**Background**
A builder of packing lines for food and feed plants needs a floor-mounted, four-axis palletizing robot arm. It takes cases and bags from a conveyor and stacks them on low pallets beside it. Today two people per shift do this lifting. The control cabinet is a separate purchase.

**Goals**
- Carry 30 kg, gripper included, with its centre of mass up to 200 mm below the tool flange.
- Set loads down 1,600 mm from the waist axis, with the flange anywhere from 200 to 1,000 mm above the floor.
- Turn at least 150 degrees either way at the waist, and turn a case half a turn either way.
- Swing a full load through 90 degrees in 1.5 s.
- Keep the gripper level within 0.3 degrees everywhere, fully loaded.
- Let a site fitter change any motor without taking the arm apart or removing the gripper.

**Constraints**
- 300 arms a year, at a factory cost of at most 9,000 euros each without the cabinet.
- Existing plinths have four M16 studs on a 345 mm square. The base with its sockets must fit 650 x 500 mm.
- Existing grippers fit ISO 9409-1-40-4-M6, and need air at 6 bar and one control cable at the arm's end.
- At most 300 kg, the limit of the site hoists.
- Dusty halls, IP54, two shifts a day.
- If an axis overruns at full speed, the main structure must survive, and spent parts must be renewable on site. ISO 10218-1 applies.
- The maker has welding, sheet-metal, turning, milling, grinding, gear-cutting, painting and electrical shops. It buys mouldings, forgings, castings, extrusions, drives and bearings from established suppliers.

# The design

**Reach and load cases**

The shoulder stands 190 mm in front of the waist axis and 505 mm above the floor. I make the lower arm 745 mm and the forearm 810 mm, with the flange 125 mm in front of the wrist pivot. The arms open to 152 degrees, which puts the wrist 1,509 mm from the shoulder. The greatest reach is 190 + 1,509 + 125 = 1,824 mm. At 1,600 mm the flange covers every height from the floor to about 1,170 mm, before the forearm's angle is limited.

The worst loads come at full reach with the waist turning. At 144 deg/s and 240 deg/s², the load feels 11.5 m/s² outward and 7.6 m/s² sideways, 13.8 together. I take its centre 250 mm below the flange, which leaves room for longer grippers.

**Keeping the gripper level**

A fifth motor at the wrist could hold the gripper level. At the brief's limits it would have to hold 30 x 10.1 x 0.325 - 30 x 9.81 x 0.125 = 62 N m, as the outward pull works against the weight. That is nearly the whole 63 N m rating of the flange's reducer, so it would be a second drive of at least that size at the worst place for mass.

Two parallelograms do the job without power. A horn on the turret, a rear link and a bell crank keep the crank's angle fixed. The crank, an upper link and the wrist's upright then keep the flange level. The price is a limit on the forearm's angle. The upper link's lever is 250 x sin 31.5° = 131 mm with the forearm level, but only 50 mm with it 20 degrees up. There the gripper would tilt by 0.38 degrees, so the controller stops the forearm at 14 degrees, where the lever is 250 x sin 17.5° = 75 mm.

**Where the motors stand**

The elbow motor could sit at the shoulder and drive the forearm through a rod. That takes 17 kg off the elbow, but adds a crank, a rod and more pivots. Those 17 kg cost the shoulder at most 17.35 x 9.81 x 0.745 = 127 N m, about a tenth of its rating, so motor and reducer go on the elbow axis.

At the waist, a motor on the axis would block the cables. It stands 110 mm to the side and drives a hollow reducer through 25- and 85-tooth gears. The ratio is 36.75 x 3.4 = 125, so 3,000 rpm gives 144 deg/s.

**Four drives against their loads**

- Waist: the payload needs 30 x 1.824² x 4.19 = 418 N m at full acceleration, and the arm itself about as much again. The drive peaks at 2,040 N m. The reducer's bearing is rated at 2,450 N m of tilting moment, and the controller holds every move to 2,400.
- Shoulder: the payload needs 30 x 9.81 x 1.509 = 444 N m to hold. With the 90 kg that the first mass budget gives the arm, the total is near 1,100 N m, against 1,180 continuous and 3,060 peak.
- Elbow: the payload needs 238 N m; wrist and forearm bring that to about 400, against 600.
- Flange: the swinging load puts 30 x 13.8 x 0.31 = 128 N m on a bearing rated at 258; an emergency stop brings about 193.

Waist and elbow share one 2 kW motor, which serves the cost limit. The shoulder has 3 kW and the flange 400 W. All four have brakes.

**Iron near the floor, aluminium at the end**

At 300 a year, dies for large castings would not pay, and welded boxes would need much fitting round the bearing and reducer seats. I use sand castings with about 1.2 degrees of draft and 2.5 mm of stock on machined faces.

The base is cast iron. Turret, lower arm, crank and links are ductile iron, which is cheap and more than twice as stiff as aluminium. Forearm and wrist body are A356 aluminium at T6, because their mass loads the elbow, shoulder and waist, and the hoist limit is 300 kg. Both arms are closed, cored boxes, since the load hangs in the robot's middle plane, off their centre lines, and twists them.

Pins, shafts, caps and the tool flange are turned. Flat covers are cut by laser, which needs no dies.

**Pivots without play**

Plain bushes would be cheaper. But 0.05 mm of play in each of the upper link's two pins, on a 75 mm lever, tilts the gripper by 0.08 degrees, a quarter of the allowance. Each of the six passive pivots therefore has two taper roller bearings back to back, 30202 at the links and 32006 at the crank's hub and the wrist. Shims set 0.02 mm of preload. Lip seals and caps keep the grease in.

**Overruns**

A polyurethane sleeve 5 mm thick takes little of a full-speed crash at the waist, estimated at 700 J. A 30 mm pin of mild steel in the base bends instead, and lifts out through a notch in the turret's disc. Pins also stop the elbow both ways. The shoulder has a buffer one way, and a pad backed by an iron anvil the other. A further pin on the forearm meets a finger on the crank at 22 degrees, before the upper parallelogram can fold flat at 31.5.

**Cables through a turning waist**

The cables rise through a 50 mm tube. Their straight run is 284 mm, and 165 degrees over that length would be 581 deg/m, against the 360 for which robot cable is rated. So below the tube they lie in a free, greased loop that coils and uncoils on the bottom plate. The riser's share is then estimated at up to 346 deg/m.

The arm's bundle runs outside in conduits round shoulder and elbow, then inside the forearm to an outlet plate. Air and the tool cable end there. Two short plug-in cables cross the wrist.

**Assembly and service**

Bearing cups, seals and link pins are pressed in on the bench. The turret goes onto the base, then the lower arm with the shoulder reducer, the forearm with the elbow reducer, and the finished wrist. Links and crank slide on last, and each pivot is shimmed. The harness follows, already tested. Each axis is zeroed with a pin through two reamed holes.

The three large motors leave by their own flanges. The wrist motor lifts out with its mounting ring and wave generator after four screws, and the gripper stays on. The waist motor passes the shoulder motor once that is unplugged. The arm must be propped before a shoulder or elbow motor comes out, as the joint's brake goes with it. A bolt-on brace for either joint must come with the arm, and has yet to be sized for the holding loads above.

**Check against the brief**

- Payload: to be tested. Ratings cover the loads of the first mass budget, but the shoulder's holding margin is thin: an arm 15% over its first budget would use it up at full reach. The whole robot is now estimated 15% over, so the controller keeps full loads within 1,600 mm, where even such an arm needs at most 30 x 9.81 x 1.285 + 1.15 x (1,100 - 444) = 1,133 N m. That leaves 4% of the rating, and the arm alone may be further over than the whole robot, so it has to be weighed by itself first.
- Reach and heights: met, with 1,824 mm for lighter loads, and up to 1,130 mm high at 1,600.
- Rotation: met, with 165 degrees at the waist and a full turn at the flange, either way.
- Swing: 2 x 0.6 s of ramps and 0.03 s at speed make 1.23 s; to be tested under load.
- Level gripper: to be tested. The tilt is estimated at 0.38 degrees with the forearm 20 degrees up, but within 0.2 up to 14, as the upper link's pull and the tilt from its stretch both shrink with the longer lever: 0.38 x (50 / 75)² = 0.17. That leaves out the bowed rear link, whose lever shrinks to 300 x sin 19.5° = 100 mm with the lower arm 80 degrees forward. Its stretch and both links' length tolerances must be added before release. To do without a levelling motor, the controller stops the forearm at 14 degrees, which lowers the 1,170 mm at 1,600 to 1,130.
- Motor changes: missed at shoulder and elbow, until both braces are sized, with their seats in the castings, and a shoulder and an elbow motor have been changed with them in place.
- Plinth: met, with 18 mm holes on 345 mm and a base of 575 x 442 mm over its sockets and pads.
- Gripper face: met, with four M6 threads on a 40 mm circle, a 50 mm h8 register, a 25 mm recess and a 6 mm pin hole.
- Air and cable at the arm's end: missed. They end on the forearm, about 300 mm short of the wrist pivot, so the gripper's own hose and cable must cross the wrist. Both lines must run on to a union and a socket on the wrist body; whether their loops clear the arm has to be tried.
- Mass: the first budget was 230 kg; castings and drives bring the estimate to 264. To be weighed.
- IP54, two-shift life, overruns and ISO 10218-1: to be tested. Connector plate, battery box and outlet plate have no gaskets in the model yet, and need them first. The life of reducers and bearings has to be calculated for two shifts. Nothing at the shoulder's stops is made to bend, so their lugs and the turret's brace must be sized for a full-speed crash.
- Cost: not costed. Suppliers' prices and shop hours have yet to be summed against the 9,000 euros, and that comes before release. Passive levelling, iron castings without dies and the shared motor serve it.

More weak spots remain. The riser's twist is close to the cable's rating, so the harness needs a cycling test. The turret's flange over the waist reducer is a heavy section, so the first casting should be cut open there. The forearm's wall above its access window needs the same check.

The model that follows lacks the braces, the wrist's connections and the three gaskets. These hold up its release, as do the calculations still owed above.

design.py (build123d, millimetres) builds the pieces and their assembly, and ends with product, the parts list, where each made piece names the folder of its shop programs. Its other words: bodies: what moves as one, the first standing still; joins: how the copies of a body hold; joints: a tree, each at 0 in the pose drawn; loops: pins that close a linkage; couples: gears, screws, belts and cables; cables: drawn only; order: each copy with the way it comes from, and how far; show: about six seconds of the product at work; stands: false if it is held, hung or bolted down; mounted: what a wall, door or bench holds; yearly: how many are made in a year; spec: the ratings, loads, sizes and flows of such a product; drives: what moves each axis; tools: tool points with their payload; unit: two parts of one bought reducer or screw. Part 1 of 4:

FILE: design.py
import functools
import math
from typing import NamedTuple

from build123d import *


# Four-axis palletizer for 30 kg. Arm pieces are drawn lying flat: X along the link, Z along the joint
# axes, measured from the robot's middle plane toward the crank's side (the levels named ..._W).

# ---- Axes and links
SHOULDER_X, SHOULDER_Z = 190, 505
LOWER_ARM, FOREARM = 745, 810
WRIST_X, WRIST_DROP = 125, 125
CRANK_REAR, CRANK_REAR_ANGLE = 300, 170.5
CRANK_FRONT, CRANK_FRONT_ANGLE = 250, 31.5
LEAN, RISE = 33, 13.5
WAIST_RANGE, FLANGE_RANGE = 165, 360
LEAN_BACK, LEAN_FORWARD = 40, 80
ARMS_SHUT, ARMS_OPEN = 42, 152  # the angle between the two arms
RISE_MOST, RISE_LEAST, RISE_STOPPED = 20, -90, 22  # the forearm's angle; the upper parallelogram would lie flat at the crank's 31.5
MOMENT_LIMIT = 2400  # N m on the waist's bearing, to which the controller's load model holds every move
RISE_LEVEL, FULL_LOAD_REACH = 14, 1600  # the controller stops the forearm at this angle, as the gripper would tilt by 0.38 degrees at RISE_MOST, and keeps full loads this near to the waist's axis
ACCELERATIONS = {"waist": 240, "shoulder": 130, "elbow": 130, "flange": 900}  # the controller's limits with 30 kg, degrees a second squared
GAUGE_PIN, GAUGE_ARMS = 8, 150  # each axis is zeroed with a pin through two reamed holes, the flange with a thinner one; the elbow at this angle between the arms

# ---- Castings
DRAFT = 1.2
STOCK = 2.5  # on machined faces
LEAD = 0.5  # lead-in at seats
EDGE = 2.5  # radius of cast edges

# ---- Base
BASE_PARTING, BASE_TOP, DRUM_R, DRUM_WALL = 3, 174, 186, 8
FOOT_TOP = 27
FOOT = [(40, 150), (150, 88), (220, 158), (220, 188), (188, 217), (40, 217)]
FLOOR_BOLTS, FLOOR_HOLE = 345, 18
FLOOR_DOWELS, FLOOR_DOWEL = [(130, -180), (-130, 180)], 12  # under the feet
WAIST_GAUGE = (54, 191.5)  # through the disc into a gusset's web
GUSSET = [(30, 0), (183, 0), (183, 25), (119, 60, 40), (100, 85, 40), (74, 166), (30, 166)]
GUSSET_PLAN = [(38, 196), (200, 196), (200, 215), (38, 215)]
GUSSET_WEB = [(42, 160), (66, 150), (66, 204), (42, 204)]
PAD_X, PAD_Y, PAD_WIDTH, PAD_TOP, PAD_HOLES = 56, 221, 30, 56, (16, 43)
DECK_UNDER, DECK_TOP = 102, 124
DECK_CONE = [(114, DECK_TOP), (172, 150)]  # dished, so that it carries an emergency stop's 3980 N m as a shell, at about 53 MPa
DECK_SOFFIT = [(96, DECK_UNDER - STOCK), (172, 135)]
DRAIN_CIRCLE = 216
GREASE_DRAIN_Z, GREASE_WAY_Y = 113, 42  # from the sump under the waist reducer out through the deck
REAR_X, REAR_HALF, REAR_TOP, REAR_SEAT = -314, 114, 154, 157
REAR_PLATE, REAR_PLATE_Z, REAR_PLATE_SIZE = 5, 80, (212, 140)
REAR_SCREWS = [(y, z) for y in (-98, 0, 98) for z in (-62, 62)]
SOCKET_Y, SOCKET_WINDOW, SOCKET_SCREWS = 46, (35, 82), (32, 103)  # heavy-duty housing, size 16B
AIR_INLET_Z, EARTH_Z = -30, 22
EARTH_BAR_X, EARTH_BAR = -295, [(y, 121) for y in (-24, -8, 8, 24)]  # a bare face with a screw for each earth lead
ENTRY_X, ENTRY_AT, ENTRY_FRAME, ENTRY_SCREWS = -196, (62, 74), (58, 90, 14), 72  # where the harness is gripped as it enters the drum
ENTRY_HOLE, REAR_OPENING = 52, (186, 106)  # they pass the largest plug and the frame
DRUM_BORE = [(DRUM_R - DRUM_WALL + 0.2, -10), (DRUM_R - DRUM_WALL - 2.4, 131)]  # the wall round the trunk's loop: radius and level
SLIDE_TAPE, SLIDE_TAPE_Z = (40, 0.5), 7  # on that wall, where the loop meets it as it unwinds: wide, thick
BOTTOM_R, BOTTOM_PLATE, BOTTOM_Z, BOTTOM_DRAINS = 182, 2, 6, 8  # the plate that shuts the drum lies in a rebate, clear of the floor
BOTTOM_SCREW_R, BOTTOM_ANGLES = 188, [turn + angle for turn in (0, 180) for angle in (-68, -40, 40, 68)]  # its screws, in the feet
BOTTOM_DRAIN_R, BOTTOM_DRAIN_ANGLES = 170, (-100, -80, 80, 100)  # its drains, out of the loop's way
BATTERY_X, BATTERY_BOX, BATTERY_WALL = -264, (78, 200, 48), 4
BATTERY_SCREWS = (58, 180)
BOARD_Y, BOARD_SIZE, BOARD_SCREWS, BOARD_LIFT = -44, (56, 70, 1.6), (46, 60), 6
BOARD_CORNER, BOARD_PLUGS = 2, [(8, 27), (-8, 27)]  # for the pack and the encoders
CELL_Y, CELL_SCREWS, BATTERY_WAY_Y, BATTERY_WAY = 52, 46, 8, 20
WAIST_STOP_X, WAIST_STOP_TOP = -204, 188  # met 3 degrees past the range
STOP_POCKET, STOP_POCKET_Z, STOP_SCREW_Z, STOP_PILLAR_R = (40, 84), 124, 92, 29  # room for the pin to bend

# ---- Turret
SKIRT_Z, DISC_UNDER, DISC_TOP, DISC_R, TURRET_TOP, TURRET_WALL = 177, 190, 221, 212, 280, 8
DISC_GROOVE, DISC_GROOVES = [(189, 189), (191, 212), (202, 212), (204, 189)], [(22, 66), (83, 139), (161, 338)]  # under the disc
STOP_NOTCH = (206, 150, 19)  # radius, angle, size: the stop pin lifts out through it
CHEEK_W, CHEEK_R, CHEEK_BACK_W, CHEEK_FRONT_W, CHEEK_MID_W = 84, 122, 36, -20, 80
SHOULDER_SEAT_W, SHOULDER_MOTOR_W, ZERO_BLOCK_X, ZERO_BLOCK_Z = 86, -15, 206, 638
SHOULDER_GAUGE_Z = 629  # through the zero block into the upright lower arm
SIDE_BOX = [(-104, 220), (88, 220), (158, 261), (158, 319), (99, 349), (-23, 349), (-48, 323), (-104, 323)]
LID_W, LID = 236, 2
LID_SCREWS = [(20, 342), (90, 342), (151, 307), (63, 227), (-67, 227), (-97, 316)]
REAR_BAY, REAR_BAY_W = [(-168, 219), (-90, 219), (-90, 314), (-168, 314)], 185
NOSE, NOSE_W = [(120, 338), (196, 312), (205, 282), (170, 260), (120, 250)], 148
BRACE, BRACE_W = [(-6, 437), (6, 340), (119, 340), (119, 394)], 151
BRACE_RIB = [(-8, 439), (9, 391), (122, 337), (121, 388)]
BRACE_POCKET = [(4, 424), (12, 352), (96, 352), (96, 382), (56, 394)]
BRACE_BLOCK, BRACE_BLOCK_W = [(87, 386), (119, 376), (119, 405), (93, 423), (87, 416)], 144
HORN = [(-101, 320), (44, 320), (44, 357), (10, 383, 30), (-8, 425, 20), (-52, 502, 20), (-84, 560), (-128, 552), (-122, 500, 20), (-104, 418, 20)]
HORN_SIDE = [(160, 300), (160, 420, 10), (208, 500, 10), (208, 600), (169, 600), (169, 510, 10), (117, 445, 10), (117, 300)]
HORN_POCKET = [(-94, 352), (2, 352), (2, 389, 12), (-15, 421, 12), (-59, 498, 12), (-80, 535), (-118, 530), (-115, 501, 12), (-97, 419, 12)]
HORN_FLOOR = [(151, 300), (151, 412, 10), (181, 474, 10), (181, 600), (230, 600), (230, 300)]
HORN_WEB = [(146, 150), (146, 413), (175, 472), (175, 700)]  # its middle, where the cores meet
MOTOR_BOSS, PORT_W, BOSS_SUPPORT_W = 136, -3, -6  # the shoulder motor's square boss, with the grease inlet and a conduit support
TRUNK_SUPPORT_Z, TRUNK_RIB = 400, (17, 62)  # grips the harness on the waist's axis, from a rib high on the cheek
SHOULDER_BUFFER_W, BACK_BUFFER = 124, (72, 415)  # on the brace
STOP_PAD_AT, ANVIL, ANVIL_W = (-119.5, 385), [(112, 360), (139, 370), (139, 396), (112, 396)], 100  # pad and iron, met 7 and 13 degrees past the range
WAIST_MOTOR_ANGLE, WAIST_MOTOR_Z = 85, 283  # it lifts out past the shoulder motor once that is unplugged
TURRET_EARTH = (130, 157)  # radius and angle
TURRET_DRAINS = [(150, a) for a in (15, 128, 148, 172)]  # radius and angle

# ---- Waist gearing and cable tube
WAIST_FACE_Z = 126
MODULE, PINION_TEETH, GEAR_TEETH, BACKLASH = 2, 25, 85, 0.1
GEAR_Z, GEAR_WIDTH, GEAR_BORE, GEAR_SCREW_CIRCLE = 227, 20, 88, 104
PINION_WIDTH, PINION_LENGTH, PINION_HUB = 22, 46, 36
CENTRE_BEARING, CENTRE_BEARING_Z = (80, 100, 10), 252
WAVE_WASHER, WAVES = (93, 99.4, 0.6, 2.2), 6  # bore, outside, sheet, fitted height (4 free): it presses on the bearing's sliding outer ring
TUBE_D, TUBE_BORE, TUBE_FLANGE, TUBE_SCREW_CIRCLE, TUBE_TOP = 60, 50, (88, 6), 76, 284
TUBE_SEAL, TUBE_SEAL_Z, TUBE_BUSH = (60, 80, 8), 266, (42, 62, 14, 6)  # bush: bore, flange, length in the tube and outside it

# ---- Lower arm
HUB_R, HEAD_R, HEAD_FLANGE_R = 110, 76, 85
ARM_PARTING, ARM_BACK_W, ARM_RIM_W, ARM_OUT_W, ARM_WAIST_W, ARM_WALL = 150, 110, 172, 212, 132, 6
ARM_PLAN = [(0, 0, HUB_R), (300, -655, -600), (520, -253, -200), (LOWER_ARM, 0, HEAD_R), (452, 57, 40)]
ARM_SIDE = [(-130, ARM_BACK_W), (105, ARM_BACK_W, 80), (190, ARM_WAIST_W, 80), (345, ARM_WAIST_W, 40), (405, ARM_BACK_W, 40), (850, ARM_BACK_W),
            (850, ARM_RIM_W), (690, ARM_RIM_W, 40), (540, 184, 20), (452, ARM_OUT_W, 12), (78, ARM_OUT_W, 12), (5, ARM_RIM_W, 20), (-130, ARM_RIM_W)]
HUB_POCKET, HUB_FLOOR_W = [(0, 0, 99), (166, -18, 20), (152, 58, 28)], 167
HEAD_POCKET, HEAD_FLOOR_W = [(LOWER_ARM, 0, 66), (603, 69, 10), (603, -39, 10)], 130
SHOULDER_FACE_W, ELBOW_FACE_W, STUB_W = 143, 112, 135
CORE_HOLES, WAY_D, CORE_PLUG_TIGHT = [(235, 20, ARM_WAIST_W), (535, 10, ARM_BACK_W)], 50, 0.2  # shut by dished plugs, which spring in
ARM_SUPPORTS = [(325, 28, ARM_WAIST_W - 10, -45), (450, 30, ARM_BACK_W - 10, 10)]  # for the conduit on the back face: x, y, w, angle
ARM_EARTH, ARM_EARTH_W = (312, -40), 122
HUB_PORT_W, HEAD_PORT_W, HUB_SUMP_W = 153, 119.5, 158  # grease outlets, on the reducers' output side
FORWARD_LUG, LUG_W, LUG_BACK_W = [(-44, -92), (-44, -133), (-16, -135), (-6, -100)], 137, 89
BACK_LUG = [(16, 104), (49.5, 137.5), (68, 121), (72, 86)]
ELBOW_STOPS, ELBOW_STOP_W = [(594, 34), (610, -18)], 96  # met by the forearm's tail and heel, 2 and 5 degrees past the range
ARM_DRAINS = [(158, -28), (642, -42), (620, 52)]  # in the pockets' corners

# ---- Forearm
ROOT_R, NOSE_R = 104, 41
FORE_PARTING, FORE_NEAR_W, FORE_FAR_W, NOSE_NEAR_W, NOSE_FAR_W, FORE_WALL = 70, 93, -8, 135, 50, 7
FORE_PLAN = [(0, 0, ROOT_R), (305, -282, -298), (FOREARM, 0, NOSE_R), (715, 25, 40), (215, -290, 402)]
FORE_SIDE = [(-130, FORE_FAR_W), (656, FORE_FAR_W, 20), (742, NOSE_FAR_W + 2, 20), (870, NOSE_FAR_W + 2), (870, NOSE_NEAR_W - 1), (700, NOSE_NEAR_W - 1, 12), (622, FORE_NEAR_W, 20), (-130, FORE_NEAR_W)]
TAIL = [(-60, -62), (-20, 60), (-146, 38), (-165, -4), (-104, -50)]
HEEL = [(0, 0), (-110, -50), (-50, -130), (90, -110), (130, -66), (106, -29)]  # here the edge has no bevel
TAIL_GAUGE = (-144, -2)
RISE_STOP, RISE_STOP_W, RISE_STOP_TIP_W, RISE_STOP_SEAT = (104, 58), 96, 178, 48  # the pin that meets the crank's finger
RISE_SCREW_Y = (90, 108)  # its set screw: where the thread begins, and the arm's top edge
FORE_PADS = [((706, -10), (36, 20), 14), ((752, -15), (22, 20), 34)]  # on the far face: place, size, level
FORE_TOOLING = [(-128, 0), (292, 65), (770, 27)]  # holes by which it is screwed to the mill's fixture, and which drain it
FORE_BEVEL = [(560, -12, FORE_NEAR_W, 14), (620, -19, FORE_NEAR_W, 14), (690, -27, 129, 14), (716, -30, 135, 0.5)]  # up the step: x, the edge's y and w, size
ELBOW_SEAT_W, ELBOW_MOTOR_W = 88, -24
ACCESS, ACCESS_PLATE, GASKET = [(162, 12), (250, 38, 150), (340, 42, 8), (334, 88, 8), (156, 92)], 2, 1
ACCESS_W, GASKET_FREE = 93.5, 1.5  # the foam is squeezed by a third
ACCESS_SCREWS = [(171, 27), (171, 82), (322, 66)]
ACCESS_WINDOW = [(186, 34, 20), (250, 50, 60), (308, 52, 12), (308, 78, 12), (186, 81, 16)]  # round at both ends, as this wall carries the arm's twist
FORE_WAY, FORE_SUPPORT = (215, 54), (0, 87, 0)
OUTLET_AT, OUTLET_SIZE, OUTLET_PLATE, OUTLET_WINDOW = (550, 36), (150, 54), 2, (120, 34)
OUTLET_SCREWS, OUTLET_AIR_X, OUTLET_SOCKETS = (136, 40), -42, {"tool": -14, "encoder": 14, "power": 42}

# ---- Bell crank and links
CRANK_HUB_R, CRANK_IN_W, CRANK_OUT_W, CRANK_PARTING = 44, 176, 240, 205
CRANK_TOOLING = [(-248, 44), (-62, -4), (176, 103)]  # in the webs, for the mill's fixture
FINGER_R, FINGER_BACK, FINGER_W = (92, 127), [(26, 104), (14, 80)], 160  # behind the front arm
REAR_LINK_W, UPPER_LINK_W = 232, 162  # middle planes
EYE_R, EYE_WIDTH, LINK_WIDTH, LINK_GAP, GROOVE = 20, 30, 22, 2, 4
REAR_LINK_DEPTH, REAR_LINK_BOW, REAR_LINK_KNEE, UPPER_LINK_DEPTH = 36, 38, 90, 24

# ---- Wrist
EAR_R, EAR_W = 38, (8, 48)
HOUSING_R, HOUSING_UNDER, MOTOR_RING_Z, WRIST_FACE_Z, WRIST_MOTOR_TURN = 61, -86, -36, -83, 90
MOTOR_RING, RING_SPIGOT, SPIGOT_GROOVE = (84, 6), (64, 9), 3.15  # the motor lifts out with this ring and the 60 mm wave generator on it
RING_SCREW_R, RING_SCREW_ANGLES = 37.5, (70, 110, 250, 290)  # beside the motor's two plain sides
UPRIGHT = [(122, -42), (183, -42), (200, 40, 60), (234, 128), (196, 142), (136, 76, 20), (99, 18, 10)]
UPRIGHT_SIDE = [(44, -60), (96, -60), (100, -30, 20), (112, 18, 20), (140, 100, 20), (140, 170), (99, 170), (99, 115, 30), (44, -22, 20)]
UPRIGHT_POCKET = [(127, -36), (177, -36), (193, 42, 40), (215, 104), (180, 110), (142, 72, 14), (108, 18, 6)]
UPRIGHT_FLOOR = [(80, -60), (80, 12, 10), (98, 34, 10), (110, 112, 10), (110, 170), (170, 170), (170, -60)]
UPRIGHT_GUSSET = [(62, -4), (150, -24), (150, 20), (132, 48), (108, 44)]  # behind the upright
UPRIGHT_FLANGE = [(171, -40), (183, -40), (200, 40, 60), (228, 112), (216, 112), (189, 42, 60)]
UPRIGHT_FLANGE_SIDE = [(6, -50), (22, -28, 30), (56, 40, 60), (76, 74, 30), (102, 106), (114, 106), (60, -50)]
UPRIGHT_WEB = [(46, -33), (46, -24), (63, 16), (76, 48), (104, 115), (104, 220)]  # where the cores meet
COVER_D, COVER_UNDER, COVER_BOSS, COVER_BOSS_Z, COVER_LUG, COVER_SUNK = 112, -95, 80, -106, 19, 6  # the zero lug spans twice this angle
FLANGE_D, FLANGE_PLATE, FLANGE_PILOT, FLANGE_RIM, FLANGE_DOWEL = 55, 8, (60, 2.5), 4, (4, 12)  # plate and pilot
FLANGE_DOWEL_HEAD = (3.97, 0.8, 2.6)  # a diamond: over its lands, their width, across its points. The pilot alone centres the flange
TOOL_CIRCLE, TOOL_RECESS, TOOL_PIN, TOOL_REGISTER = 40, 25, 6, (50, 6)  # tool face to ISO 9409-1-40-4-M6, with its 50 h8 register
NECK_GROOVE = (-112.5, 3, 52)  # level, width, diameter
WRIST_GAUGE, WRIST_GAUGE_Z = 6, -99  # at zero the pin passes sideways through the cover's lug into the flange's neck, above the gripper; its tip is relieved up and down
COVER_DOWEL, COVER_DOWEL_IN, COVER_DOWEL_ANGLES = (4, 35), 7, (0, 150)  # two from the housing through the reducer's case, so that the cover fits one way only


# ---- Passive pivots, built like wheel hubs: two taper roller bearings back to back, their cups pressed against a shoulder, greased for life.
# The end screw clamps the sliding cones on a spacer and a pack of shims, which is picked for 0.02 of preload. The bearings' widths open the gap
# between the cones by 0 to 0.64 and the shoulder adds 0.05 either way, so the pack is 0.4 to 1.2 thick, with foils for steps of 0.01
SHIM, MASTER_SHIM, PRELOAD = 0.5, 1.3, 0.02  # the pack at nominal widths, the one with which the end play is gauged, and the preload


class Pivot(NamedTuple):
    bore: float
    outer: float
    width: float
    cup: float
    cone: float
    shoulder: float
    length: float
    seal: tuple
    spigot: float
    cap: float
    dome: float
    rise: float
    circle: float
    screw: int
    washer: tuple
    shim: float
    end_screw: int
    rollers: tuple

    @property
    def seats(self):
        """The levels of the inner and the outer cup's back, under a cap face at 0."""
        return self.seal[2] + 1 + self.width - self.length, -self.spigot - 0.5 - self.width

    @property
    def spacer(self):
        return self.seats[1] - self.seats[0] + 2 * (self.width - self.cone) - SHIM


BOSS_R, BOSS_LENGTH = 26, 48
# rollers, from the bearing's data sheet: corner radius, diameter, number, raceway's angle, their lean, apex, way from the apex
LINK_PIVOT = Pivot(15, 35, 11.75, 10, 11, 30, BOSS_LENGTH, (20, 40, 7), 4, 52, 32, 12, 43, 3, (20, 5), 21, 6, (0.6, 4.7, 14, 13.134, 11.067, -57.987, 65.118))  # 30202
MAIN_PIVOT = Pivot(30, 55, 17, 13, 17, 49, CRANK_OUT_W - CRANK_IN_W, (36, 62, 7), 6, 77, 50, 12, 65, 4, (37, 7), 42, 8, (1, 5.9, 19, 15.996, 14.064, -76.837, 87.448))  # 32006
WRIST_PIVOT = MAIN_PIVOT._replace(length=NOSE_NEAR_W - NOSE_FAR_W)  # its load centres lie 63 apart
CAP_RIM, CAP_WALL, CAP_SCREWS = 4, 2.5, 6
PRESS, SLIP, TIGHT, CUP_TIGHT = 0.04, 0.04, 0.015, 0.035  # fits: pins in their eyes, pilots, the gear bearing's journal m5, cups P7
CONE_SLIP = 0.015  # off the journals, so that the cones slide in bores that are up to 0.012 under size
PIN_SEAT, PIN_HEAD = 22, (27, 4)
STUB_FLANGE, STUB_PILOT, STUB_SCREW_CIRCLE = (118, 10), (36, 5), 64
SHAFT_FLANGE, SHAFT_SEAT, SHAFT_SCREW_CIRCLE = (68, 10), 37, 55


# ---- Reducers, each drawn from its output face at z = 0 backward
class Reducer(NamedTuple):
    flange: float
    body: float
    output: float
    nose: float
    flange_front: float
    flange_back: float
    length: float
    case_circle: float
    case_screw: int
    case_count: int
    out_circle: float
    out_screw: int
    out_count: int
    way: float
    face_ring: float
    sump: float
    seal: tuple
    ratio: float


# The waist's bearing is rated 2450 N m, and 4900 in an emergency. With 30 kg it carries 1380 standing at full reach, and 2370 with the waist at full speed
# and all three axes at their ACCELERATIONS; where the arms are fast too, the controller slows the move to keep MOMENT_LIMIT.
# The shoulder's peak torque is for emergency stops alone, and then brings 3980.
# The flange's carries 193 N m with the load 250 under it and the waist at full speed and peak torque; it is rated 258.
WAIST_REDUCER = Reducer(250, 199, 176, 6, 25, 50, 73, 233, 10, 12, 135, 12, 9, 66, 110, 102, (6, 8), 36.75)  # hollow cycloidal, size 100C
SHOULDER_REDUCER = Reducer(221, 186, 160, 7, 39, 57, 80, 204, 10, 12, 132, 10, 18, 28, 148, 88, (6, 8), 145)  # cycloidal, size 125N
ELBOW_REDUCER = Reducer(183, 153, 128, 5, 8, 24, 66, 168, 8, 16, 100, 10, 12, 24, 70, 64, (6, 8), 121)  # cycloidal, size 60N
WRIST_REDUCER = Reducer(110, 90, 85, 4, 4, 26, 34, 102, 4, 12, 77, 4, 16, 0, 0, 0, (4, 6), 81)  # strain wave, hat type, size 25
CARRIER_BACK, PILOT_DEPTH, SUMP_DEPTH = 14, 3, 2.5
DOWEL, OUTPUT_TURN = (6, 18), 10  # one clocks each case and each output; the waist's and the shoulder's outputs are turned for the grease ways
DOWEL_HEAD = (5.95, 1, 3.8)  # a diamond: over its lands, their width, across its points. It gives 0.13 either way along the radius, so that the pilot alone centres the reducer
PIN_TIGHT = 0.01  # an m6 shank in its reamed hole
DIAMOND_PIN = "diamond locating pin {} m6 x {}, hardened and ground, head {} over lands {} wide"
O_RING, TUBE_CORD, SQUEEZED, RING_GROOVE = 2.5, 2, 0.8, 3  # cords at the reducers and the tube, the share of a cord that is left, groove's width
ELBOW_SUNK = (6, 10.5)  # heads of the elbow's case and output screws


# ---- Servo motors, each drawn from its flange at z = 0, shaft toward +z
class Servo(NamedTuple):
    square: float
    plate: float
    body: float
    block: float
    length: float
    pilot: float
    spigot: float
    cord: float
    circle: float
    screw: int
    shaft: float
    reach: float
    collar: float
    key: tuple
    end_screw: int
    sockets: tuple


ARM_SERVO = Servo(130, 14, 131, 168, 194, 110, 5, 2, 145, 8, 22, 57, 12, (6, 32), 8, (66, 150))  # 2 kW, waist and elbow
SHOULDER_SERVO = Servo(130, 14, 170, 198, 246, 110, 5, 2, 145, 8, 22, 57, 12, (6, 32), 8, (120, 180))  # 3 kW
WRIST_SERVO = Servo(60, 7, 98, 126, 142, 50, 3, 1.5, 70, 5, 14, 30, 6, (5, 16), 5, (66, 112))  # 400 W
SHOULDER_PLUG, POWER_PLUG, WRIST_PLUG, SIGNAL_PLUG, SOCKET_LENGTH = (40, 46, 48), (23, 27, 28), (17, 21, 26), (12, 16, 24), 8  # thread, outside, length

# ---- Stops. The pins are of mild steel and bend, and are renewed after a crash: the waist's takes 700 J in 22 mm, at 27 to 37 kN.
# The forearm's has a long neck, which gives at 11 to 13 kN: the link bearings then carry 13.3 kN of their 15, and its socket 105 MPa of 165.
# An overrun's 170 J are spent with the forearm at 28 degrees, short of the dead point. These two pins slide in and have set screws; the elbow's are pressed, and have a puller thread
BUFFER = (25, 30, 8, 12)  # across, high, stud, its length
STOP_PAD = (35, 26, 32, 8)  # wide, tall, thick, and thick under its screw's head
STOP_PIN, STOP_SLEEVE, STOP_PRESS = (30, 118), (24, 34, 22), 0.06  # across, long; the polyurethane sleeve's bore, outside, length
ELBOW_PIN, PULLER_THREAD, STOP_SCREW = 46, (12, 16), (8, 16)

# ---- Fittings
BULKHEAD, BULKHEAD_BODY = (16, 1, 18), 16  # thread, pitch, length; and the length on its flange's side
PANEL_NUT, NUT_FLATS = 2.5, {12: 15, 16: 19, 17: 21}  # thick; across flats, by thread
JUMPER_PLUGS = {"power": WRIST_PLUG, "encoder": SIGNAL_PLUG}
SOCKET_THREADS = {"tool": BULKHEAD[0], **{name: plug[0] for name, plug in JUMPER_PLUGS.items()}}
PLUG_THREAD, DRAIN_THREAD = (10, 1, 8), (14, 1.5, 10)
SUPPORT_FOOT, SUPPORT_SCREWS, SUPPORT_RING = (60, 16, 8), 44, 24
TRUNK_GRIP, BUNDLE_GRIP, PAIR_GRIP = (38, 36), (24, 36), (13, 26)  # a support's bore, and its height over the face
CONDUIT, LOCK_WASHER = 28, 0.6

# ---- Metric screws: pitch, clearance hole, head across, hexagon
METRIC = {3: (0.5, 3.4, 5.5, 2.5), 4: (0.7, 4.5, 7, 3), 5: (0.8, 5.5, 8.5, 4), 6: (1, 6.6, 10, 5), 8: (1.25, 9, 13, 6), 10: (1.5, 11, 16, 8), 12: (1.75, 13.5, 18, 10)}
DRILL_POINT, REAM_SHORT = 140, 0.5  # a reamer stops short of the drill's cone


def polar(radius, angle, about=(0, 0)):
    return about[0] + radius * math.cos(math.radians(angle)), about[1] + radius * math.sin(math.radians(angle))


def circle_of(diameter, count, start=0.0, about=(0, 0)):
    return [polar(diameter / 2, start + 360 * k / count, about) for k in range(count)]


def screws_of(diameter, count, turn=0.0, about=(0, 0)):
    """A reducer's ring of screws; its dowel stands between two of them, at the angle "turn"."""
    return circle_of(diameter, count, turn + 180 / count, about)


def support_screws(x, y, angle):
    return circle_of(SUPPORT_SCREWS, 2, angle, (x, y))


def grid_of(size, about=(0, 0)):
    return [(about[0] + i * size[0] / 2, about[1] + j * size[1] / 2) for i, j in ((-1, -1), (1, -1), (1, 1), (-1, 1))]


# ---- Places worked out from the sizes
ARM_ANGLE = 90 + LEAN
SHOULDER = (SHOULDER_X, SHOULDER_Z)
ELBOW = polar(LOWER_ARM, ARM_ANGLE, SHOULDER)
WRIST = polar(FOREARM, RISE, ELBOW)
REAR_PIN, FRONT_PIN = polar(CRANK_REAR, CRANK_REAR_ANGLE), polar(CRANK_FRONT, CRANK_FRONT_ANGLE)
HORN_PIN = polar(CRANK_REAR, CRANK_REAR_ANGLE, SHOULDER)
HORN_W, REAR_BOSS_W = REAR_LINK_W - EYE_WIDTH / 2 - LINK_GAP, REAR_LINK_W + EYE_WIDTH / 2 + LINK_GAP
TOP_BOSS_W, FRONT_BOSS_W = UPPER_LINK_W - EYE_WIDTH / 2 - LINK_GAP, UPPER_LINK_W + EYE_WIDTH / 2 + LINK_GAP
BOTTOM_SCREWS = [polar(BOTTOM_SCREW_R, angle) for angle in BOTTOM_ANGLES]
LOOP_Z = BOTTOM_Z + TRUNK_GRIP[0] / 2
WAIST_MOTOR = polar(MODULE * (PINION_TEETH + GEAR_TEETH) / 2, WAIST_MOTOR_ANGLE)
SHOULDER_GAUGE = (SHOULDER_GAUGE_Z - SHOULDER_Z, SHOULDER_X - ZERO_BLOCK_X)
ELBOW_GAUGE = polar(math.hypot(*TAIL_GAUGE), math.degrees(math.atan2(*TAIL_GAUGE[::-1])) + GAUGE_ARMS - 180, (LOWER_ARM, 0))
FINGER_ANGLE = RISE_STOPPED + math.degrees(math.atan2(*RISE_STOP[::-1]) + math.asin(STOP_SLEEVE[1] / 2 / math.hypot(*RISE_STOP)))
STOP_SCREW_REACH = (STOP_PIN[0] - SLIP) / 2 + STOP_SCREW[1]
WAIST_SEAT_Z = WAIST_FACE_Z + WAIST_REDUCER.flange_back
WRIST_SEAT_Z, WRIST_MOTOR_Z = WRIST_FACE_Z + WRIST_REDUCER.flange_back, MOTOR_RING_Z + MOTOR_RING[1]
SPIGOT_O_RING = RING_SPIGOT[0] - 2 * SQUEEZED * O_RING
WAYS = {"+X": Vector(1, 0, 0), "-X": Vector(-1, 0, 0), "+Y": Vector(0, 1, 0), "-Y": Vector(0, -1, 0), "+Z": Vector(0, 0, 1), "-Z": Vector(0, 0, -1)}


# ---- Outlines and plain bodies
def outline(circles, inset=0.0, z=0.0):
    """Arcs and tangents, anticlockwise round circles (x, y, r); a negative r is a hollow of the outline."""
    circles = [(Vector(x, y, z), r - inset) for x, y, r in circles]
    if len(circles) == 1:
        return Wire.make_circle(circles[0][1], Plane(circles[0][0]))
    pairs = list(zip(circles, circles[1:] + circles[:1]))
    normals = [math.atan2((b - a).Y, (b - a).X) - math.acos((ra - rb) / (b - a).length) for (a, ra), (b, rb) in pairs]
    edges = []
    for ((a, ra), (b, rb)), first, second in zip(pairs, normals, normals[1:] + normals[:1]):
        sweep = (second - first) % math.tau if rb > 0 else -((first - second) % math.tau)
        start, middle, end = (Vector(math.cos(first + f * sweep), math.sin(first + f * sweep)) for f in (0, 0.5, 1))
        edges += [Edge.make_line(a + start * ra, b + start * rb), Edge.make_three_point_arc(b + start * rb, b + middle * rb, b + end * rb)]
    return Wire(edges)


def rounded(points, radius=5.0):
    """The circles that round a polygon's corners; a third number is that corner's own radius."""
    if sum(a[0] * b[1] - b[0] * a[1] for a, b in zip(points, points[1:] + points[:1])) < 0:
        points = points[::-1]
    circles = []
    for before, corner, after in zip(points[-1:] + points[:-1], points, points[1:] + points[:1]):
        here, r = Vector(*corner[:2]), corner[2] if len(corner) > 2 else radius
        back, on = (Vector(*before[:2]) - here).normalized(), (Vector(*after[:2]) - here).normalized()
        centre = here + (back + on).normalized() * (r / math.sin(math.acos(back.dot(on)) / 2))
        circles.append((centre.X, centre.Y, math.copysign(r, on.cross(back).Z)))
    return circles


def oblong(size, about=(0, 0), radius=5.0):
    return rounded(grid_of(size, about), radius)


def prism(circles, start, end, draft=DRAFT, edge=0.0, inset=0.0):
    """The outline drawn from one level to another, narrowing by the draft, with its far edge rounded."""
    first = outline(circles, inset, start)
    if draft:
        solid = Solid.make_loft([first, outline(circles, inset + abs(end - start) * math.tan(math.radians(draft)), end)], ruled=True)
    else:
        solid = Solid.extrude(Face(first), (0, 0, end - start))
    return solid.fillet(edge, solid.faces().sort_by(Axis.Z)[-1 if end > start else 0].edges()) if edge else solid


def parted(circles, low, parting, high, edge=0.0, inset=0.0):
    """The outline with draft both ways from the mould's parting."""
    return prism(circles, parting, low, DRAFT, edge, inset) + prism(circles, parting, high, DRAFT, edge, inset)


def profile(points, plane, radius=3.0, inset=0.0, half=500):
    """A side view, drawn right across the piece."""
    return plane * prism(rounded(points, radius), -half, half, 0, inset=inset)


def blended(body, radius=EDGE):
    """The body with its sharp edges rounded."""
    body, normals = body.solid(), {}
    for face in body.faces():
        for edge in face.edges():
            normals.setdefault(edge, []).append(face.normal_at(edge @ 0.5))
    return body.fillet(radius, [edge for edge, pair in normals.items() if pair[0].dot(pair[-1]) < 0.94])


def rod(diameter, low, high, at=(0, 0)):
    return Solid.make_cylinder(diameter / 2, high - low, Plane((*at, low)))


def spun(points):
    """A section (radius, z) turned about Z."""
    return Solid.revolve(Face(Wire.make_polygon([(r, 0, z) for r, z in points])), 360, Axis.Z)


def section(outside, inside=(), chamfer=LEAD):
    """A turned section from steps (diameter, z from, z to) listed upward; every outer corner is chamfered."""
    points = [(d / 2, z) for d, low, high in outside for z in (low, high)]
    points += [(d / 2, z) for d, low, high in (inside or [(0, outside[0][1], outside[-1][2])])[::-1] for z in (high, low)]
    broken = []
    for before, corner, after in zip(points[-1:] + points[:-1], points, points[1:] + points[:1]):
        back, on = Vector(*before) - Vector(*corner), Vector(*after) - Vector(*corner)
        if corner[0] and on.cross(back).Z > 0 and min(back.length, on.length) > 2 * chamfer:
            broken += [tuple(Vector(*corner) + way.normalized() * chamfer)[:2] for way in (back, on)]
        else:
            broken.append(corner)
    return broken


def place(way, at, level):
    """A point given by its two other coordinates, in the order X, Y, Z, and its level on the way's axis."""
    point = list(at)
    point.insert("XYZ".index(way[1]), level)
    return Vector(*point)


def facing(way, at, level):
    return Plane(place(way, at, level), x_dir=(0, 1, 0) if way[1] == "X" else (1, 0, 0), z_dir=WAYS[way])


# ---- Machined features; "way" is the side of the piece from which the tool comes
class Seat(NamedTuple):
    """A round face or bore, from its floor at "level" outward; "cored" is the hole that is there before, "island" a boss that stays."""
    name: str
    way: str
    at: tuple
    level: float
    d: float
    depth: float = STOCK + 1
    cored: float = 0
    fit: bool = False
    island: float = 0
    lead: float = LEAD

    def tools(self):
        r, top = self.d / 2, self.depth
        wall = [(r, top - self.lead), (r + self.lead, top)] if self.fit and self.lead else [(r, top)]
        return [facing(self.way, self.at, self.level) * spun([(self.island / 2, 0), (r, 0), *wall, (self.island / 2, top)])]


class Flat(NamedTuple):
    """An oblong face; "open" is the oblong in its middle that has no metal."""
    name: str
    way: str
    at: tuple
    level: float
    size: tuple
    depth: float = STOCK + 1
    open: tuple = (0, 0)

    def tools(self):
        return [facing(self.way, self.at, self.level) * prism(oblong(self.size, radius=9), 0, self.depth, 0)]


class Holes(NamedTuple):
    """Holes from the face at "level"; with "thread" they are tapped so deep, "sunk" is a counterbore (d, depth), "cone" a countersink, "fine" a fine pitch."""
    name: str
    way: str
    points: list
    level: float
    d: float
    depth: float
    thread: float = 0
    sunk: tuple = ()
    reamed: bool = False
    cone: float = 0
    fine: float = 0
    angle: float = DRILL_POINT

    @property
    def pitch(self):
        return self.fine or METRIC[self.d][0]

    @property
    def drill(self):
        if self.reamed:
            return round(self.d) - (0.5 if self.d > 13 else 0.2)
        return round(self.d - self.pitch + 0.01, 1) if self.thread else self.d

    @property
    def point(self):
        return self.drill / 2 / math.tan(math.radians(self.angle / 2))

    def tools(self):
        r, core = self.d / 2, self.drill / 2
        wall = [(self.sunk[0] / 2, 0), (self.sunk[0] / 2, -self.sunk[1]), (r, -self.sunk[1])] if self.sunk else [(r, 0)]
        wide = self.depth - REAM_SHORT if self.reamed else self.thread
        wall += [(r, -wide), (core, -wide)] if wide else []
        if self.cone:
            wall = [(self.cone / 2, 0), (self.cone / 2, 0), (r, r - self.cone / 2)]
        hole = spun([(0, 0.8), (wall[0][0], 0.8), *wall[1:], (core, -self.depth), (0, -self.depth - self.point)])
        return [facing(self.way, at, self.level) * hole for at in self.points]


class Groove(NamedTuple):
    """A round groove between two angles, as wide as its cutter."""
    name: str
    way: str
    level: float
    radius: float
    width: float
    angles: tuple
    depth: float
    at: tuple = (0, 0)

    def tools(self):
        (start, end), half = self.angles, self.width / 2
        across = Face(Wire.make_polygon([(*polar(self.radius + i * half, start), z) for i, z in ((-1, 0), (1, 0), (1, self.depth), (-1, self.depth))]))
        swept = Solid.revolve(across, end - start, Axis.Z)
        if end - start < 360:
            swept = swept.fuse(*[rod(self.width, 0, self.depth, polar(self.radius, angle)) for angle in self.angles])
        return [facing(self.way, self.at, self.level) * swept]


class Channel(NamedTuple):
    """A groove round a turned piece, as wide as its blade; "over" is the diameter in which it is cut."""
    name: str
    way: str
    level: float
    width: float
    d: float
    over: float

    def tools(self):
        low, high = self.level - self.width / 2, self.level + self.width / 2
        return [spun([(self.d / 2, low), (self.over / 2 + 1, low), (self.over / 2 + 1, high), (self.d / 2, high)])]


def tapped(name, way, points, level, d, thread):
    return Holes(name, way, points, level, d, thread + math.ceil(2 * METRIC[d][0]), thread)


def cleared(name, way, points, level, d, depth, sunk=0):
    return Holes(name, way, points, level, METRIC[d][1], depth, sunk=(math.ceil(METRIC[d][2] + 0.5), sunk) if sunk else ())


def countersunk(name, way, points, level, d, depth):
    return Holes(name, way, points, level, METRIC[d][1], depth, cone=round(2.24 * d + 0.05, 1))


def sunk_by(way, face, depth):
    return face - depth if way[0] == "+" else face + depth


def lead_in(name, way, at, face, d):
    """The chamfer at the mouth of a bore that is made from the other side."""
    return Seat(name, way, at, sunk_by(way, face, 1), d, 1, d, True)


def grease_port(way, at, level, depth, plug=PLUG_THREAD):
    return Holes("grease port", way, [at], level, plug[0], depth, min(plug[2] + 5, depth - 2), fine=plug[1])


def dowel_hole(way, circle, turn, level, about=(0, 0)):
    return Holes("dowel", way, [polar(circle / 2, turn, about)], level, DOWEL[0], DOWEL[1] / 2 + REAM_SHORT, reamed=True)


def gauge_hole(way, at, level, depth):
    return Holes("gauge hole", way, [at], level, GAUGE_PIN, depth, reamed=True)


def sump(way, at, face, drive, cored=0):
    """A recess under a reducer's output, from which the old grease leaves."""
    return Seat("sump", way, at, sunk_by(way, face, SUMP_DEPTH), drive.sump, SUMP_DEPTH, cored)


def ring_recess(name, way, at, face, pilot, cord):
    """A step round a pilot's bore, in which the flange squeezes an O-ring."""
    return Seat(name, way, at, sunk_by(way, face, SQUEEZED * cord), pilot + 2 + 2 * cord, SQUEEZED * cord, pilot - 8)


def ring_groove(name, way, at, face, drive):
    """The groove for the O-ring under a reducer's output face."""
    return Groove(name, way, sunk_by(way, face, SQUEEZED * O_RING), (drive.face_ring + O_RING) / 2, RING_GROOVE, (0, 360), SQUEEZED * O_RING, at)


def motor_seat(way, at, face, motor, length):
    """The O-ring's recess and the lead-in from the motor's side; the pilot is bored through from the reducer's side, true to the reducer's seat."""
    back, recess = "-+"[way[0] == "-"] + way[1], ring_recess("motor ring", way, at, face, motor.pilot, motor.cord)
    return [recess, Seat("motor lead-in", way, at, sunk_by(way, recess.level, 2), motor.pilot - 0.4, 2, motor.pilot - 8, True, lead=LEAD + 0.2),
            Seat("motor pilot", back, at, face, motor.pilot + SLIP, length, motor.pilot - 8, True, lead=0)]


def machine(features):
    for feature in features:
        add(feature.tools(), mode=Mode.SUBTRACT)


def pivot_housing(name, pivot, way, at, face, across, cored=0, turn=0):
    """Cap face, outer cup's bore, shoulder and cap screws from the cap's side; seal and inner cup from the other, true to the shoulder's bore."""
    back, (inner, outer), seal = "-+"[way[0] == "-"] + way[1], pivot.seats, pivot.seal[2]
    level = lambda z: sunk_by(way, face, -z)
    return [Seat(f"{name} cap face", way, at, face, across, cored=cored),
            Seat(f"{name} outer cup", way, at, level(outer), pivot.outer - CUP_TIGHT, -outer, cored, True),
            Seat(f"{name} shoulder", way, at, level(inner - 0.5), pivot.shoulder, outer - inner + 0.5, cored),
            tapped(f"{name} cap screws", way, circle_of(pivot.circle, CAP_SCREWS, 30 + turn, at), face, pivot.screw, 3 * pivot.screw),
            Seat(f"{name} seal bore", back, at, level(seal - pivot.length), pivot.seal[1], seal, cored, True),
            Seat(f"{name} inner cup", back, at, level(inner), pivot.outer - CUP_TIGHT, pivot.width + 1, cored, True)]


# ---- Base: drum on four gusseted feet, with the connector box behind
def quarters(solid):
    return [solid, solid.mirror(Plane.XZ), solid.mirror(Plane.YZ), solid.rotate(Axis.Z, 180)]

@functools.cache
def base_outside():
    rib = Pos(*FOOT[2]) * Rot(0, 0, 45) * blended(prism(oblong((110, 15), (-58, 9), 4), BASE_PARTING, 125) & profile([(-130, 0), (-12, 0), (-12, 22), (-92, 124), (-130, 124)], Plane.XZ))
    gusset = blended(prism(rounded(GUSSET_PLAN, 6), BASE_PARTING, 170, 1.5) & profile(GUSSET, Plane.XZ))
    rear, inside = REAR_X - 5, DRUM_R - DRUM_WALL - 3
    with BuildPart() as base:
        add(prism([(0, 0, DRUM_R)], BASE_PARTING, BASE_TOP + STOCK, 1.05))
        add(prism([(15, 0, DRUM_R + 2)], BASE_PARTING, 17, edge=EDGE))  # front rim
        add(quarters(prism(rounded([(150, 86), (181, 86), (168, 114)], 3), BASE_PARTING, -STOCK))[:2])  # its soles
        add(quarters(prism(rounded(FOOT, 4), BASE_PARTING, FOOT_TOP, edge=EDGE) + prism(rounded(FOOT, 4), BASE_PARTING, -STOCK)))
        add(quarters(gusset))
        add(quarters(prism(rounded(GUSSET_WEB), BASE_PARTING, 163)))
        add(quarters(rib))
        add(quarters(prism(oblong((PAD_WIDTH, 14), (PAD_X, PAD_Y - 7), 4), BASE_PARTING, PAD_TOP, edge=2)))  # transport pads
        add(prism(rounded([(rear, -REAR_HALF), (-130, -REAR_HALF), (-130, REAR_HALF), (rear, REAR_HALF)], 8), BASE_PARTING, REAR_TOP, edge=EDGE))
        add(prism(oblong((BATTERY_BOX[0] + 4, BATTERY_BOX[1] + 2), (BATTERY_X, 0), 10), REAR_TOP - 1, REAR_SEAT + STOCK))
        for y in (-1, 1):
            add(prism(oblong((60, 6), (REAR_X + 32, y * (REAR_HALF - 7)), 2.5), REAR_TOP - 4, 163) & profile([(REAR_X - 5, 140), (REAR_X + 72, 140), (REAR_X + 46, 166), (REAR_X - 5, 166)], Plane.XZ))
        add(spun([(0, DECK_TOP), *DECK_CONE, (inside - 0.6, 154), (inside, BASE_TOP + 5), (0, BASE_TOP + 5)]), mode=Mode.SUBTRACT)  # well for the reducer
        add(prism(oblong(STOP_POCKET, (WAIST_STOP_X - 0.5, 0), 14), REAR_SEAT + 5, STOP_POCKET_Z + STOCK, edge=2), mode=Mode.SUBTRACT)
        add(prism([(0, 0, WAIST_REDUCER.output / 2 + 8)], DECK_TOP - 1, WAIST_FACE_Z + PILOT_DEPTH + STOCK))
    return base.part


@functools.cache
def base_room():
    """Harness room under the deck and in the rear box."""
    entry_y, entry_z = ENTRY_AT
    drum = spun([(0, DRUM_BORE[0][1]), *DRUM_BORE, *DECK_SOFFIT[::-1], (0, DECK_UNDER - STOCK)])
    box = Plane.YZ * prism(oblong((2 * REAR_HALF - 20, 137), (0, 78.5), 8), REAR_X + 11, -140, 0)
    bosses = [prism([(0, 0, DRUM_R)], BASE_PARTING, BASE_TOP, 1.05),
              prism([(WAIST_STOP_X, 0, STOP_PILLAR_R), (-180, 0, STOP_PILLAR_R)], REAR_TOP, WAIST_STOP_TOP - STOP_PIN[1] - 12, 0, 4),
              prism(oblong(STOP_POCKET, (WAIST_STOP_X, 0), 14), REAR_TOP, STOP_POCKET_Z - 6, 0, 4, -7),
              Plane.YZ * prism(oblong((ENTRY_FRAME[0] + 12, ENTRY_FRAME[1] + 2), (entry_y - 3, entry_z), 24), -150, ENTRY_X),
              Plane.YZ * prism(oblong((68, 42), (0, 133)), EARTH_BAR_X - STOCK, EARTH_BAR_X + 15, 0)]
    with BuildPart() as room:
        add(drum - Plane.XZ * prism(oblong((28, 50), (0, DECK_UNDER - STOCK + 25.5), 10), -90, -190, 0))  # less the rib for the grease drain
        add(prism([(0, 0, TUBE_D / 2 - 3)], DECK_UNDER - 10, 150))
        add(box - bosses)
        add(Plane.YZ * rod(ENTRY_HOLE, ENTRY_X - 5, -140, (entry_y, entry_z)))
        add(Plane.YZ * prism(oblong(REAR_OPENING, (0, REAR_PLATE_Z), 10), REAR_X - 30, REAR_X + 13, 0))
    return room.part


def base_machining():
    drive, battery, stop = WAIST_REDUCER, (BATTERY_X, 0), (WAIST_STOP_X, 0)
    feet, seat = [(x * 130, y * 152) for x in (-1, 1) for y in (-1, 1)], STOP_POCKET_Z + STOP_PIN[1] - WAIST_STOP_TOP
    return [Holes("drain holes", "+Z", circle_of(DRAIN_CIRCLE, 4, 45), DECK_TOP, 8, 26),
            *[Flat(f"foot {k + 1}", "-Z", at, 0, (190, 138), STOCK + 0.2) for k, at in enumerate(feet)],
            Seat("screw face under the deck", "-Z", (0, 0), DECK_UNDER, 164, cored=TUBE_D - 8),
            Seat("bottom plate's rebate", "-Z", (0, 0), BOTTOM_Z, 2 * BOTTOM_R + 2, BOTTOM_Z, 2 * (DRUM_R - DRUM_WALL) - 2),
            *[Seat("bottom plate's ear", "-Z", at, BOTTOM_Z, 26, BOTTOM_Z) for at in BOTTOM_SCREWS],
            tapped("bottom screws", "-Z", BOTTOM_SCREWS, BOTTOM_Z, 4, 10),
            Holes("floor bolts", "-Z", grid_of((FLOOR_BOLTS, FLOOR_BOLTS)), 0, FLOOR_HOLE, FOOT_TOP + 2),
            Holes("floor dowels", "-Z", FLOOR_DOWELS, 0, FLOOR_DOWEL, 16, reamed=True),
            ring_recess("tube ring", "-Z", (0, 0), DECK_UNDER, TUBE_D, TUBE_CORD),
            tapped("tube screws", "-Z", circle_of(TUBE_SCREW_CIRCLE, 4, 45), DECK_UNDER, 5, 9),
            Seat("drum rim", "+Z", (0, 0), BASE_TOP, 2 * DRUM_R, cored=2 * DRUM_R - 26),
            Seat("reducer rim", "+Z", (0, 0), WAIST_FACE_Z + PILOT_DEPTH, drive.output + 20, cored=TUBE_D - 8),
            Seat("reducer seat", "+Z", (0, 0), WAIST_FACE_Z, drive.output + SLIP, PILOT_DEPTH, TUBE_D - 8, True),
            sump("+Z", (0, 0), WAIST_FACE_Z, drive, TUBE_D - 8),
            Seat("tube bore", "+Z", (0, 0), DECK_UNDER - 1, TUBE_D, WAIST_FACE_Z - SUMP_DEPTH - DECK_UNDER + 1, TUBE_D - 8, True, lead=0),
            lead_in("tube lead-in", "-Z", (0, 0), DECK_UNDER + SQUEEZED * TUBE_CORD, TUBE_D),
            ring_groove("output ring", "+Z", (0, 0), WAIST_FACE_Z, drive),
            cleared("reducer screws", "+Z", screws_of(drive.out_circle, drive.out_count, OUTPUT_TURN), WAIST_FACE_Z, drive.out_screw, WAIST_FACE_Z - DECK_UNDER + 2),
            dowel_hole("+Z", drive.out_circle, OUTPUT_TURN, WAIST_FACE_Z),
            gauge_hole("+Z", WAIST_GAUGE, 163, 14),
            Holes("grease way", "+Z", [(0, GREASE_WAY_Y)], WAIST_FACE_Z - SUMP_DEPTH, 10, WAIST_FACE_Z - SUMP_DEPTH - GREASE_DRAIN_Z),
            grease_port("+Y", (0, GREASE_DRAIN_Z), DRUM_R - 2, DRUM_R - 2 - GREASE_WAY_Y, DRAIN_THREAD)._replace(name="grease drain", angle=118),
            Flat("battery box seat", "+Z", battery, REAR_SEAT, (BATTERY_BOX[0] + 8, BATTERY_BOX[1] + 6)),
            tapped("battery box screws", "+Z", grid_of(BATTERY_SCREWS, battery), REAR_SEAT, 4, 12),
            tapped("board and cell screws", "+Z", [*grid_of(BOARD_SCREWS, (BATTERY_X, BOARD_Y)), *[(BATTERY_X + x * CELL_SCREWS / 2, CELL_Y) for x in (-1, 1)]], REAR_SEAT, 3, 8),
            Holes("battery leads", "+Z", [(BATTERY_X, BATTERY_WAY_Y)], REAR_SEAT, BATTERY_WAY, 13),
            Seat("stop face", "+Z", stop, STOP_POCKET_Z, STOP_PIN[0] + 4),
            Holes("stop pin", "+Z", [stop], STOP_POCKET_Z, 20, seat + 1, sunk=(STOP_PIN[0], seat)),
            tapped("stop screw", "-X", [(0, STOP_SCREW_Z)], WAIST_STOP_X - STOP_PILLAR_R, STOP_SCREW[0], STOP_SCREW[1] + 1),
            tapped("entry screws", "-X", circle_of(ENTRY_SCREWS, 2, 90, ENTRY_AT), ENTRY_X, 6, 14),
            Flat("connector face", "-X", (0, 82), REAR_X, (2 * REAR_HALF + 10, 176), 6, (170, 98)),
            tapped("connector plate screws", "-X", [(y, REAR_PLATE_Z + z) for y, z in REAR_SCREWS], REAR_X, 5, 14),
            *[Seat("earth face", "-X", at, EARTH_BAR_X, 22) for at in EARTH_BAR],
            tapped("earth screws", "-X", EARTH_BAR, EARTH_BAR_X, 5, 9),
            *[tapped("transport holes", way, [(x, z) for x in (-PAD_X, PAD_X) for z in PAD_HOLES], level, 8, 14) for way, level in (("-Y", -PAD_Y), ("+Y", PAD_Y))]]


def make_base():
    with BuildPart() as base:
        add(base_outside())
        add(base_room(), mode=Mode.SUBTRACT)
        machine(base_machining())
    return base.part


# ---- Battery box on the rear box, drawn from its rim
@functools.cache
def battery_box_casting():
    plan, height = oblong(BATTERY_BOX[:2], radius=10), BATTERY_BOX[2]
    with BuildPart() as box:
        add(prism(plan, -STOCK, height, edge=EDGE))
        add(prism(plan, -STOCK - 1, height - BATTERY_WALL - 1, 2, 3, BATTERY_WALL), mode=Mode.SUBTRACT)
        add([prism([(x, y, 8)], height - 3, -STOCK, 2) for x, y in grid_of(BATTERY_SCREWS)])  # screw posts
    return box.part


def battery_box_machining():
    return [Flat("rim", "-Z", (0, 0), 0, (BATTERY_BOX[0] + 8, BATTERY_BOX[1] + 8), open=(36, 160)),
            cleared("screws", "+Z", grid_of(BATTERY_SCREWS), BATTERY_BOX[2], 4, BATTERY_BOX[2] + 1, 5)]


def make_battery_box():
    with BuildPart() as box:
        add(battery_box_casting())
        machine(battery_box_machining())
    return box.part


# ---- Turret: disc and drum, the cheek that carries the shoulder, and the side box that carries the horn; the lid closes the box's core hole
TRUNK_RIB_PLAN = oblong(TRUNK_RIB, (0, TRUNK_SUPPORT_Z), 8)


def turret_cheek():
    ring = (*SHOULDER, CHEEK_R)
    spine = [(10, 515, -55), (-52, 420, 30), (-122, 394, 26), (-150, 330, 20)]
    with BuildPart() as cheek:
        add(prism([(190, 222, 6), ring, *spine, (-150, 262, 8)], CHEEK_W, CHEEK_FRONT_W, 1))
        fillet(cheek.faces().sort_by(Axis.Z)[-1].edges(), EDGE)
        add(prism([(204, 281, 14), ring, *spine, (-144, 280, 14)], CHEEK_FRONT_W - 1, CHEEK_W - TURRET_WALL - 1, 1, 3, TURRET_WALL + 1), mode=Mode.SUBTRACT)
        add(profile([(449, -21), (528, CHEEK_BACK_W + 3), (700, CHEEK_BACK_W + 3), (700, -60), (449, -60)], Plane.YZ), mode=Mode.SUBTRACT)
        add(profile([(-220, -60), (150, -60), (150, 50, 10), (-220, 50)], Plane.XZ, half=700), mode=Mode.SUBTRACT)
        add(parted([(*SHOULDER, CHEEK_R - 3)], CHEEK_BACK_W - STOCK, CHEEK_MID_W, SHOULDER_SEAT_W + STOCK))
        add(prism([(*SHOULDER, 88)], CHEEK_BACK_W, 8, edge=EDGE))
        add(prism(oblong((MOTOR_BOSS, MOTOR_BOSS), SHOULDER, 16), 14, SHOULDER_MOTOR_W - STOCK))
        add(parted(oblong((32, 24), (ZERO_BLOCK_X, ZERO_BLOCK_Z + STOCK - 12), 2), 42, CHEEK_MID_W, CHEEK_W + 3))  # zero block
        add(parted(rounded([(192, 214), (210, 214), (255, 300), (247, 323), (230, 300)], 3), 23, 35, 47, 2))  # front rib
        add(prism(TRUNK_RIB_PLAN, CHEEK_MID_W, TRUNK_GRIP[1]))  # rib for the harness
    return cheek.part


def lying(points):
    """An end view, given as (w, height)."""
    return profile([(z, w, *r) for w, z, *r in points], Plane.YZ)


def turret_horn():
    plan = parted(rounded(HORN), 100, HORN_WEB[0][0], 220, inset=-0.5)
    pocket = prism(rounded(HORN_POCKET, 4), 230, 140, inset=-0.5) & lying(HORN_FLOOR)
    back = prism(rounded(HORN_POCKET, 4), 90, 180) & profile([(352, 141), (415, 141, 10), (470, 168), (470, 80), (352, 80)], Plane.YZ)
    with BuildPart() as horn:
        add(blended(plan & lying(HORN_SIDE)))
        add([pocket, back], mode=Mode.SUBTRACT)
        add(prism([(-102, 535, 4), (-86, 488, 4)], 175, 210) & profile([(480, 170), (545, 170), (545, 208), (528, 206), (480, 178)], Plane.YZ, 2))
        add(prism([(*HORN_PIN, BOSS_R + 1)], HORN_W - BOSS_LENGTH - STOCK, HORN_W + STOCK))
        add(Pos(*HORN_PIN, HORN_W - 20) * Rot(0, 0, 180) * Plane.XZ.location * prism([(0, 0, 8)], BOSS_R - 3, BOSS_R + 4, 10, 1.5))  # small pad on the boss
    return horn.part


@functools.cache
def turret_outside():
    with BuildPart() as turret:
        add(prism([(0, 0, DISC_R)], DISC_UNDER, DISC_TOP, edge=EDGE))
        add(prism([(0, 0, DRUM_R - 3)], DISC_UNDER, SKIRT_Z))
        add(prism([(0, 0, WAIST_REDUCER.flange / 2 + 2)], DISC_UNDER, WAIST_SEAT_Z - STOCK))
        add([prism(oblong((31, 15), (193.5, y), 3), DISC_UNDER, SKIRT_Z + 1) for y in (-17, 17)])  # stop lugs
        add([Solid.revolve(Face(Wire.make_polygon([(*polar(r, start), z) for r, z in DISC_GROOVE])), end - start, Axis.Z) for start, end in DISC_GROOVES], mode=Mode.SUBTRACT)
        add(prism([(*polar(*STOP_NOTCH[:2]), STOP_NOTCH[2])], DISC_UNDER - 1, DISC_TOP + 1, -1), mode=Mode.SUBTRACT)
        add(prism([(0, 0, DRUM_R)], DISC_TOP - 1, TURRET_TOP, edge=6))
        add(Rot(0, 0, WAIST_MOTOR_ANGLE) * prism(oblong((128, 132), (math.hypot(*WAIST_MOTOR) - 1, 0), 24), TURRET_TOP - 8, WAIST_MOTOR_Z + STOCK))
        add(Plane.XZ * turret_cheek())
        add(Plane.XZ * prism(rounded(SIDE_BOX, 4), LID_W + STOCK, CHEEK_W - 3, -1))
        add(Plane.XZ * prism(rounded(REAR_BAY), CHEEK_W - 5, REAR_BAY_W, 1, EDGE))
        add(Plane.XZ * prism(rounded(NOSE, 12), CHEEK_W - 2, NOSE_W, 6, EDGE))
        add(Plane.XZ * prism(rounded(BRACE, 4), BRACE_W, CHEEK_W - 2, -1))
        add(Plane.XZ * prism(rounded(BRACE_BLOCK, 3), BRACE_BLOCK_W, CHEEK_W - 2, -1))
        add(Plane.XZ * prism(rounded(ANVIL, 3), CHEEK_W - 2, ANVIL_W))
        add(Plane.XZ * prism(rounded(BRACE_RIB, 4), BRACE_W - 7, BRACE_W + 11, edge=EDGE))
        add(Plane.XZ * turret_horn())
        add(prism(oblong((44, 60), (38, -181), 6), 345, 361, 8, EDGE))  # pad on the side box
        add(prism([(BACK_BUFFER[0], -SHOULDER_BUFFER_W, 14)], BACK_BUFFER[1] - 12, BACK_BUFFER[1], 0))  # bosses for a buffer and the earth lug
        add(prism([(*polar(*TURRET_EARTH), 9)], TURRET_TOP - 1, WAIST_MOTOR_Z + STOCK))
    return turret.part


@functools.cache
def turret_room():
    """Gear room, shoulder room, side box and the pockets that lighten the casting."""
    roof, hub, pilot = TURRET_TOP - TURRET_WALL - 1, WAIST_REDUCER.flange / 2 + 1, WAIST_REDUCER.body / 2 - 3
    wall = DRUM_R - TURRET_WALL - 2
    around = spun([(hub, 160), (wall, 160), (wall, roof - 4), (wall - 4, roof), (108, roof), (pilot + 8, roof - 4), (pilot + 8, 216), (hub, 204)])
    bosses = [prism([(*at, 22)], roof + 1, WAIST_MOTOR_Z - 26, 3) for at in circle_of(ARM_SERVO.circle, 4, WAIST_MOTOR_ANGLE + 45, WAIST_MOTOR)]  # keep the motor's screw holes blind
    around -= [rod(92, 200, 290, WAIST_MOTOR), *bosses, *[Rot(0, 0, a) * Solid.make_box(200, 8, 100, Plane((0, -4, 186))) for a in (0, 138, 205, 250, 295, 335)]]
    gears = spun([(0, 160), (pilot, 160), (pilot, roof - 4), (pilot - 4, roof), (62, roof), (58, CENTRE_BEARING_Z - 2), (37, CENTRE_BEARING_Z - 2), (37, 272), (32, 272), (32, TURRET_TOP + 0.5), (0, TURRET_TOP + 0.5)]) - bosses
    box = Plane.XZ * (prism(rounded(SIDE_BOX, 10), CHEEK_W, LID_W - 12, 0, inset=6) + prism(rounded(SIDE_BOX, 16), LID_W - 13, LID_W + 20, 0, inset=14)
                      + prism(rounded([(-162, 228), (-70, 228), (-70, 307), (-162, 307)]), CHEEK_W + 3, REAR_BAY_W - 7, 0))
    box -= rod(2 * DRUM_R + 1, 200, TURRET_TOP + 0.5)
    shoulder = Pos(*SHOULDER) * spun([(0, -34), (52, -34), (52, 14), (78, 20), (78, 56), (90, 60), (90, 105), (0, 105)])
    with BuildPart() as room:
        add([around, gears, rod(76, 207, 300, WAIST_MOTOR), box, Plane.XZ * shoulder])
        add(Plane.XZ * prism(rounded(BRACE_POCKET), 60, BRACE_W - 8) - Plane.XZ * prism(TRUNK_RIB_PLAN, 50, CHEEK_W + 1, 0, inset=-1))
    return room.part
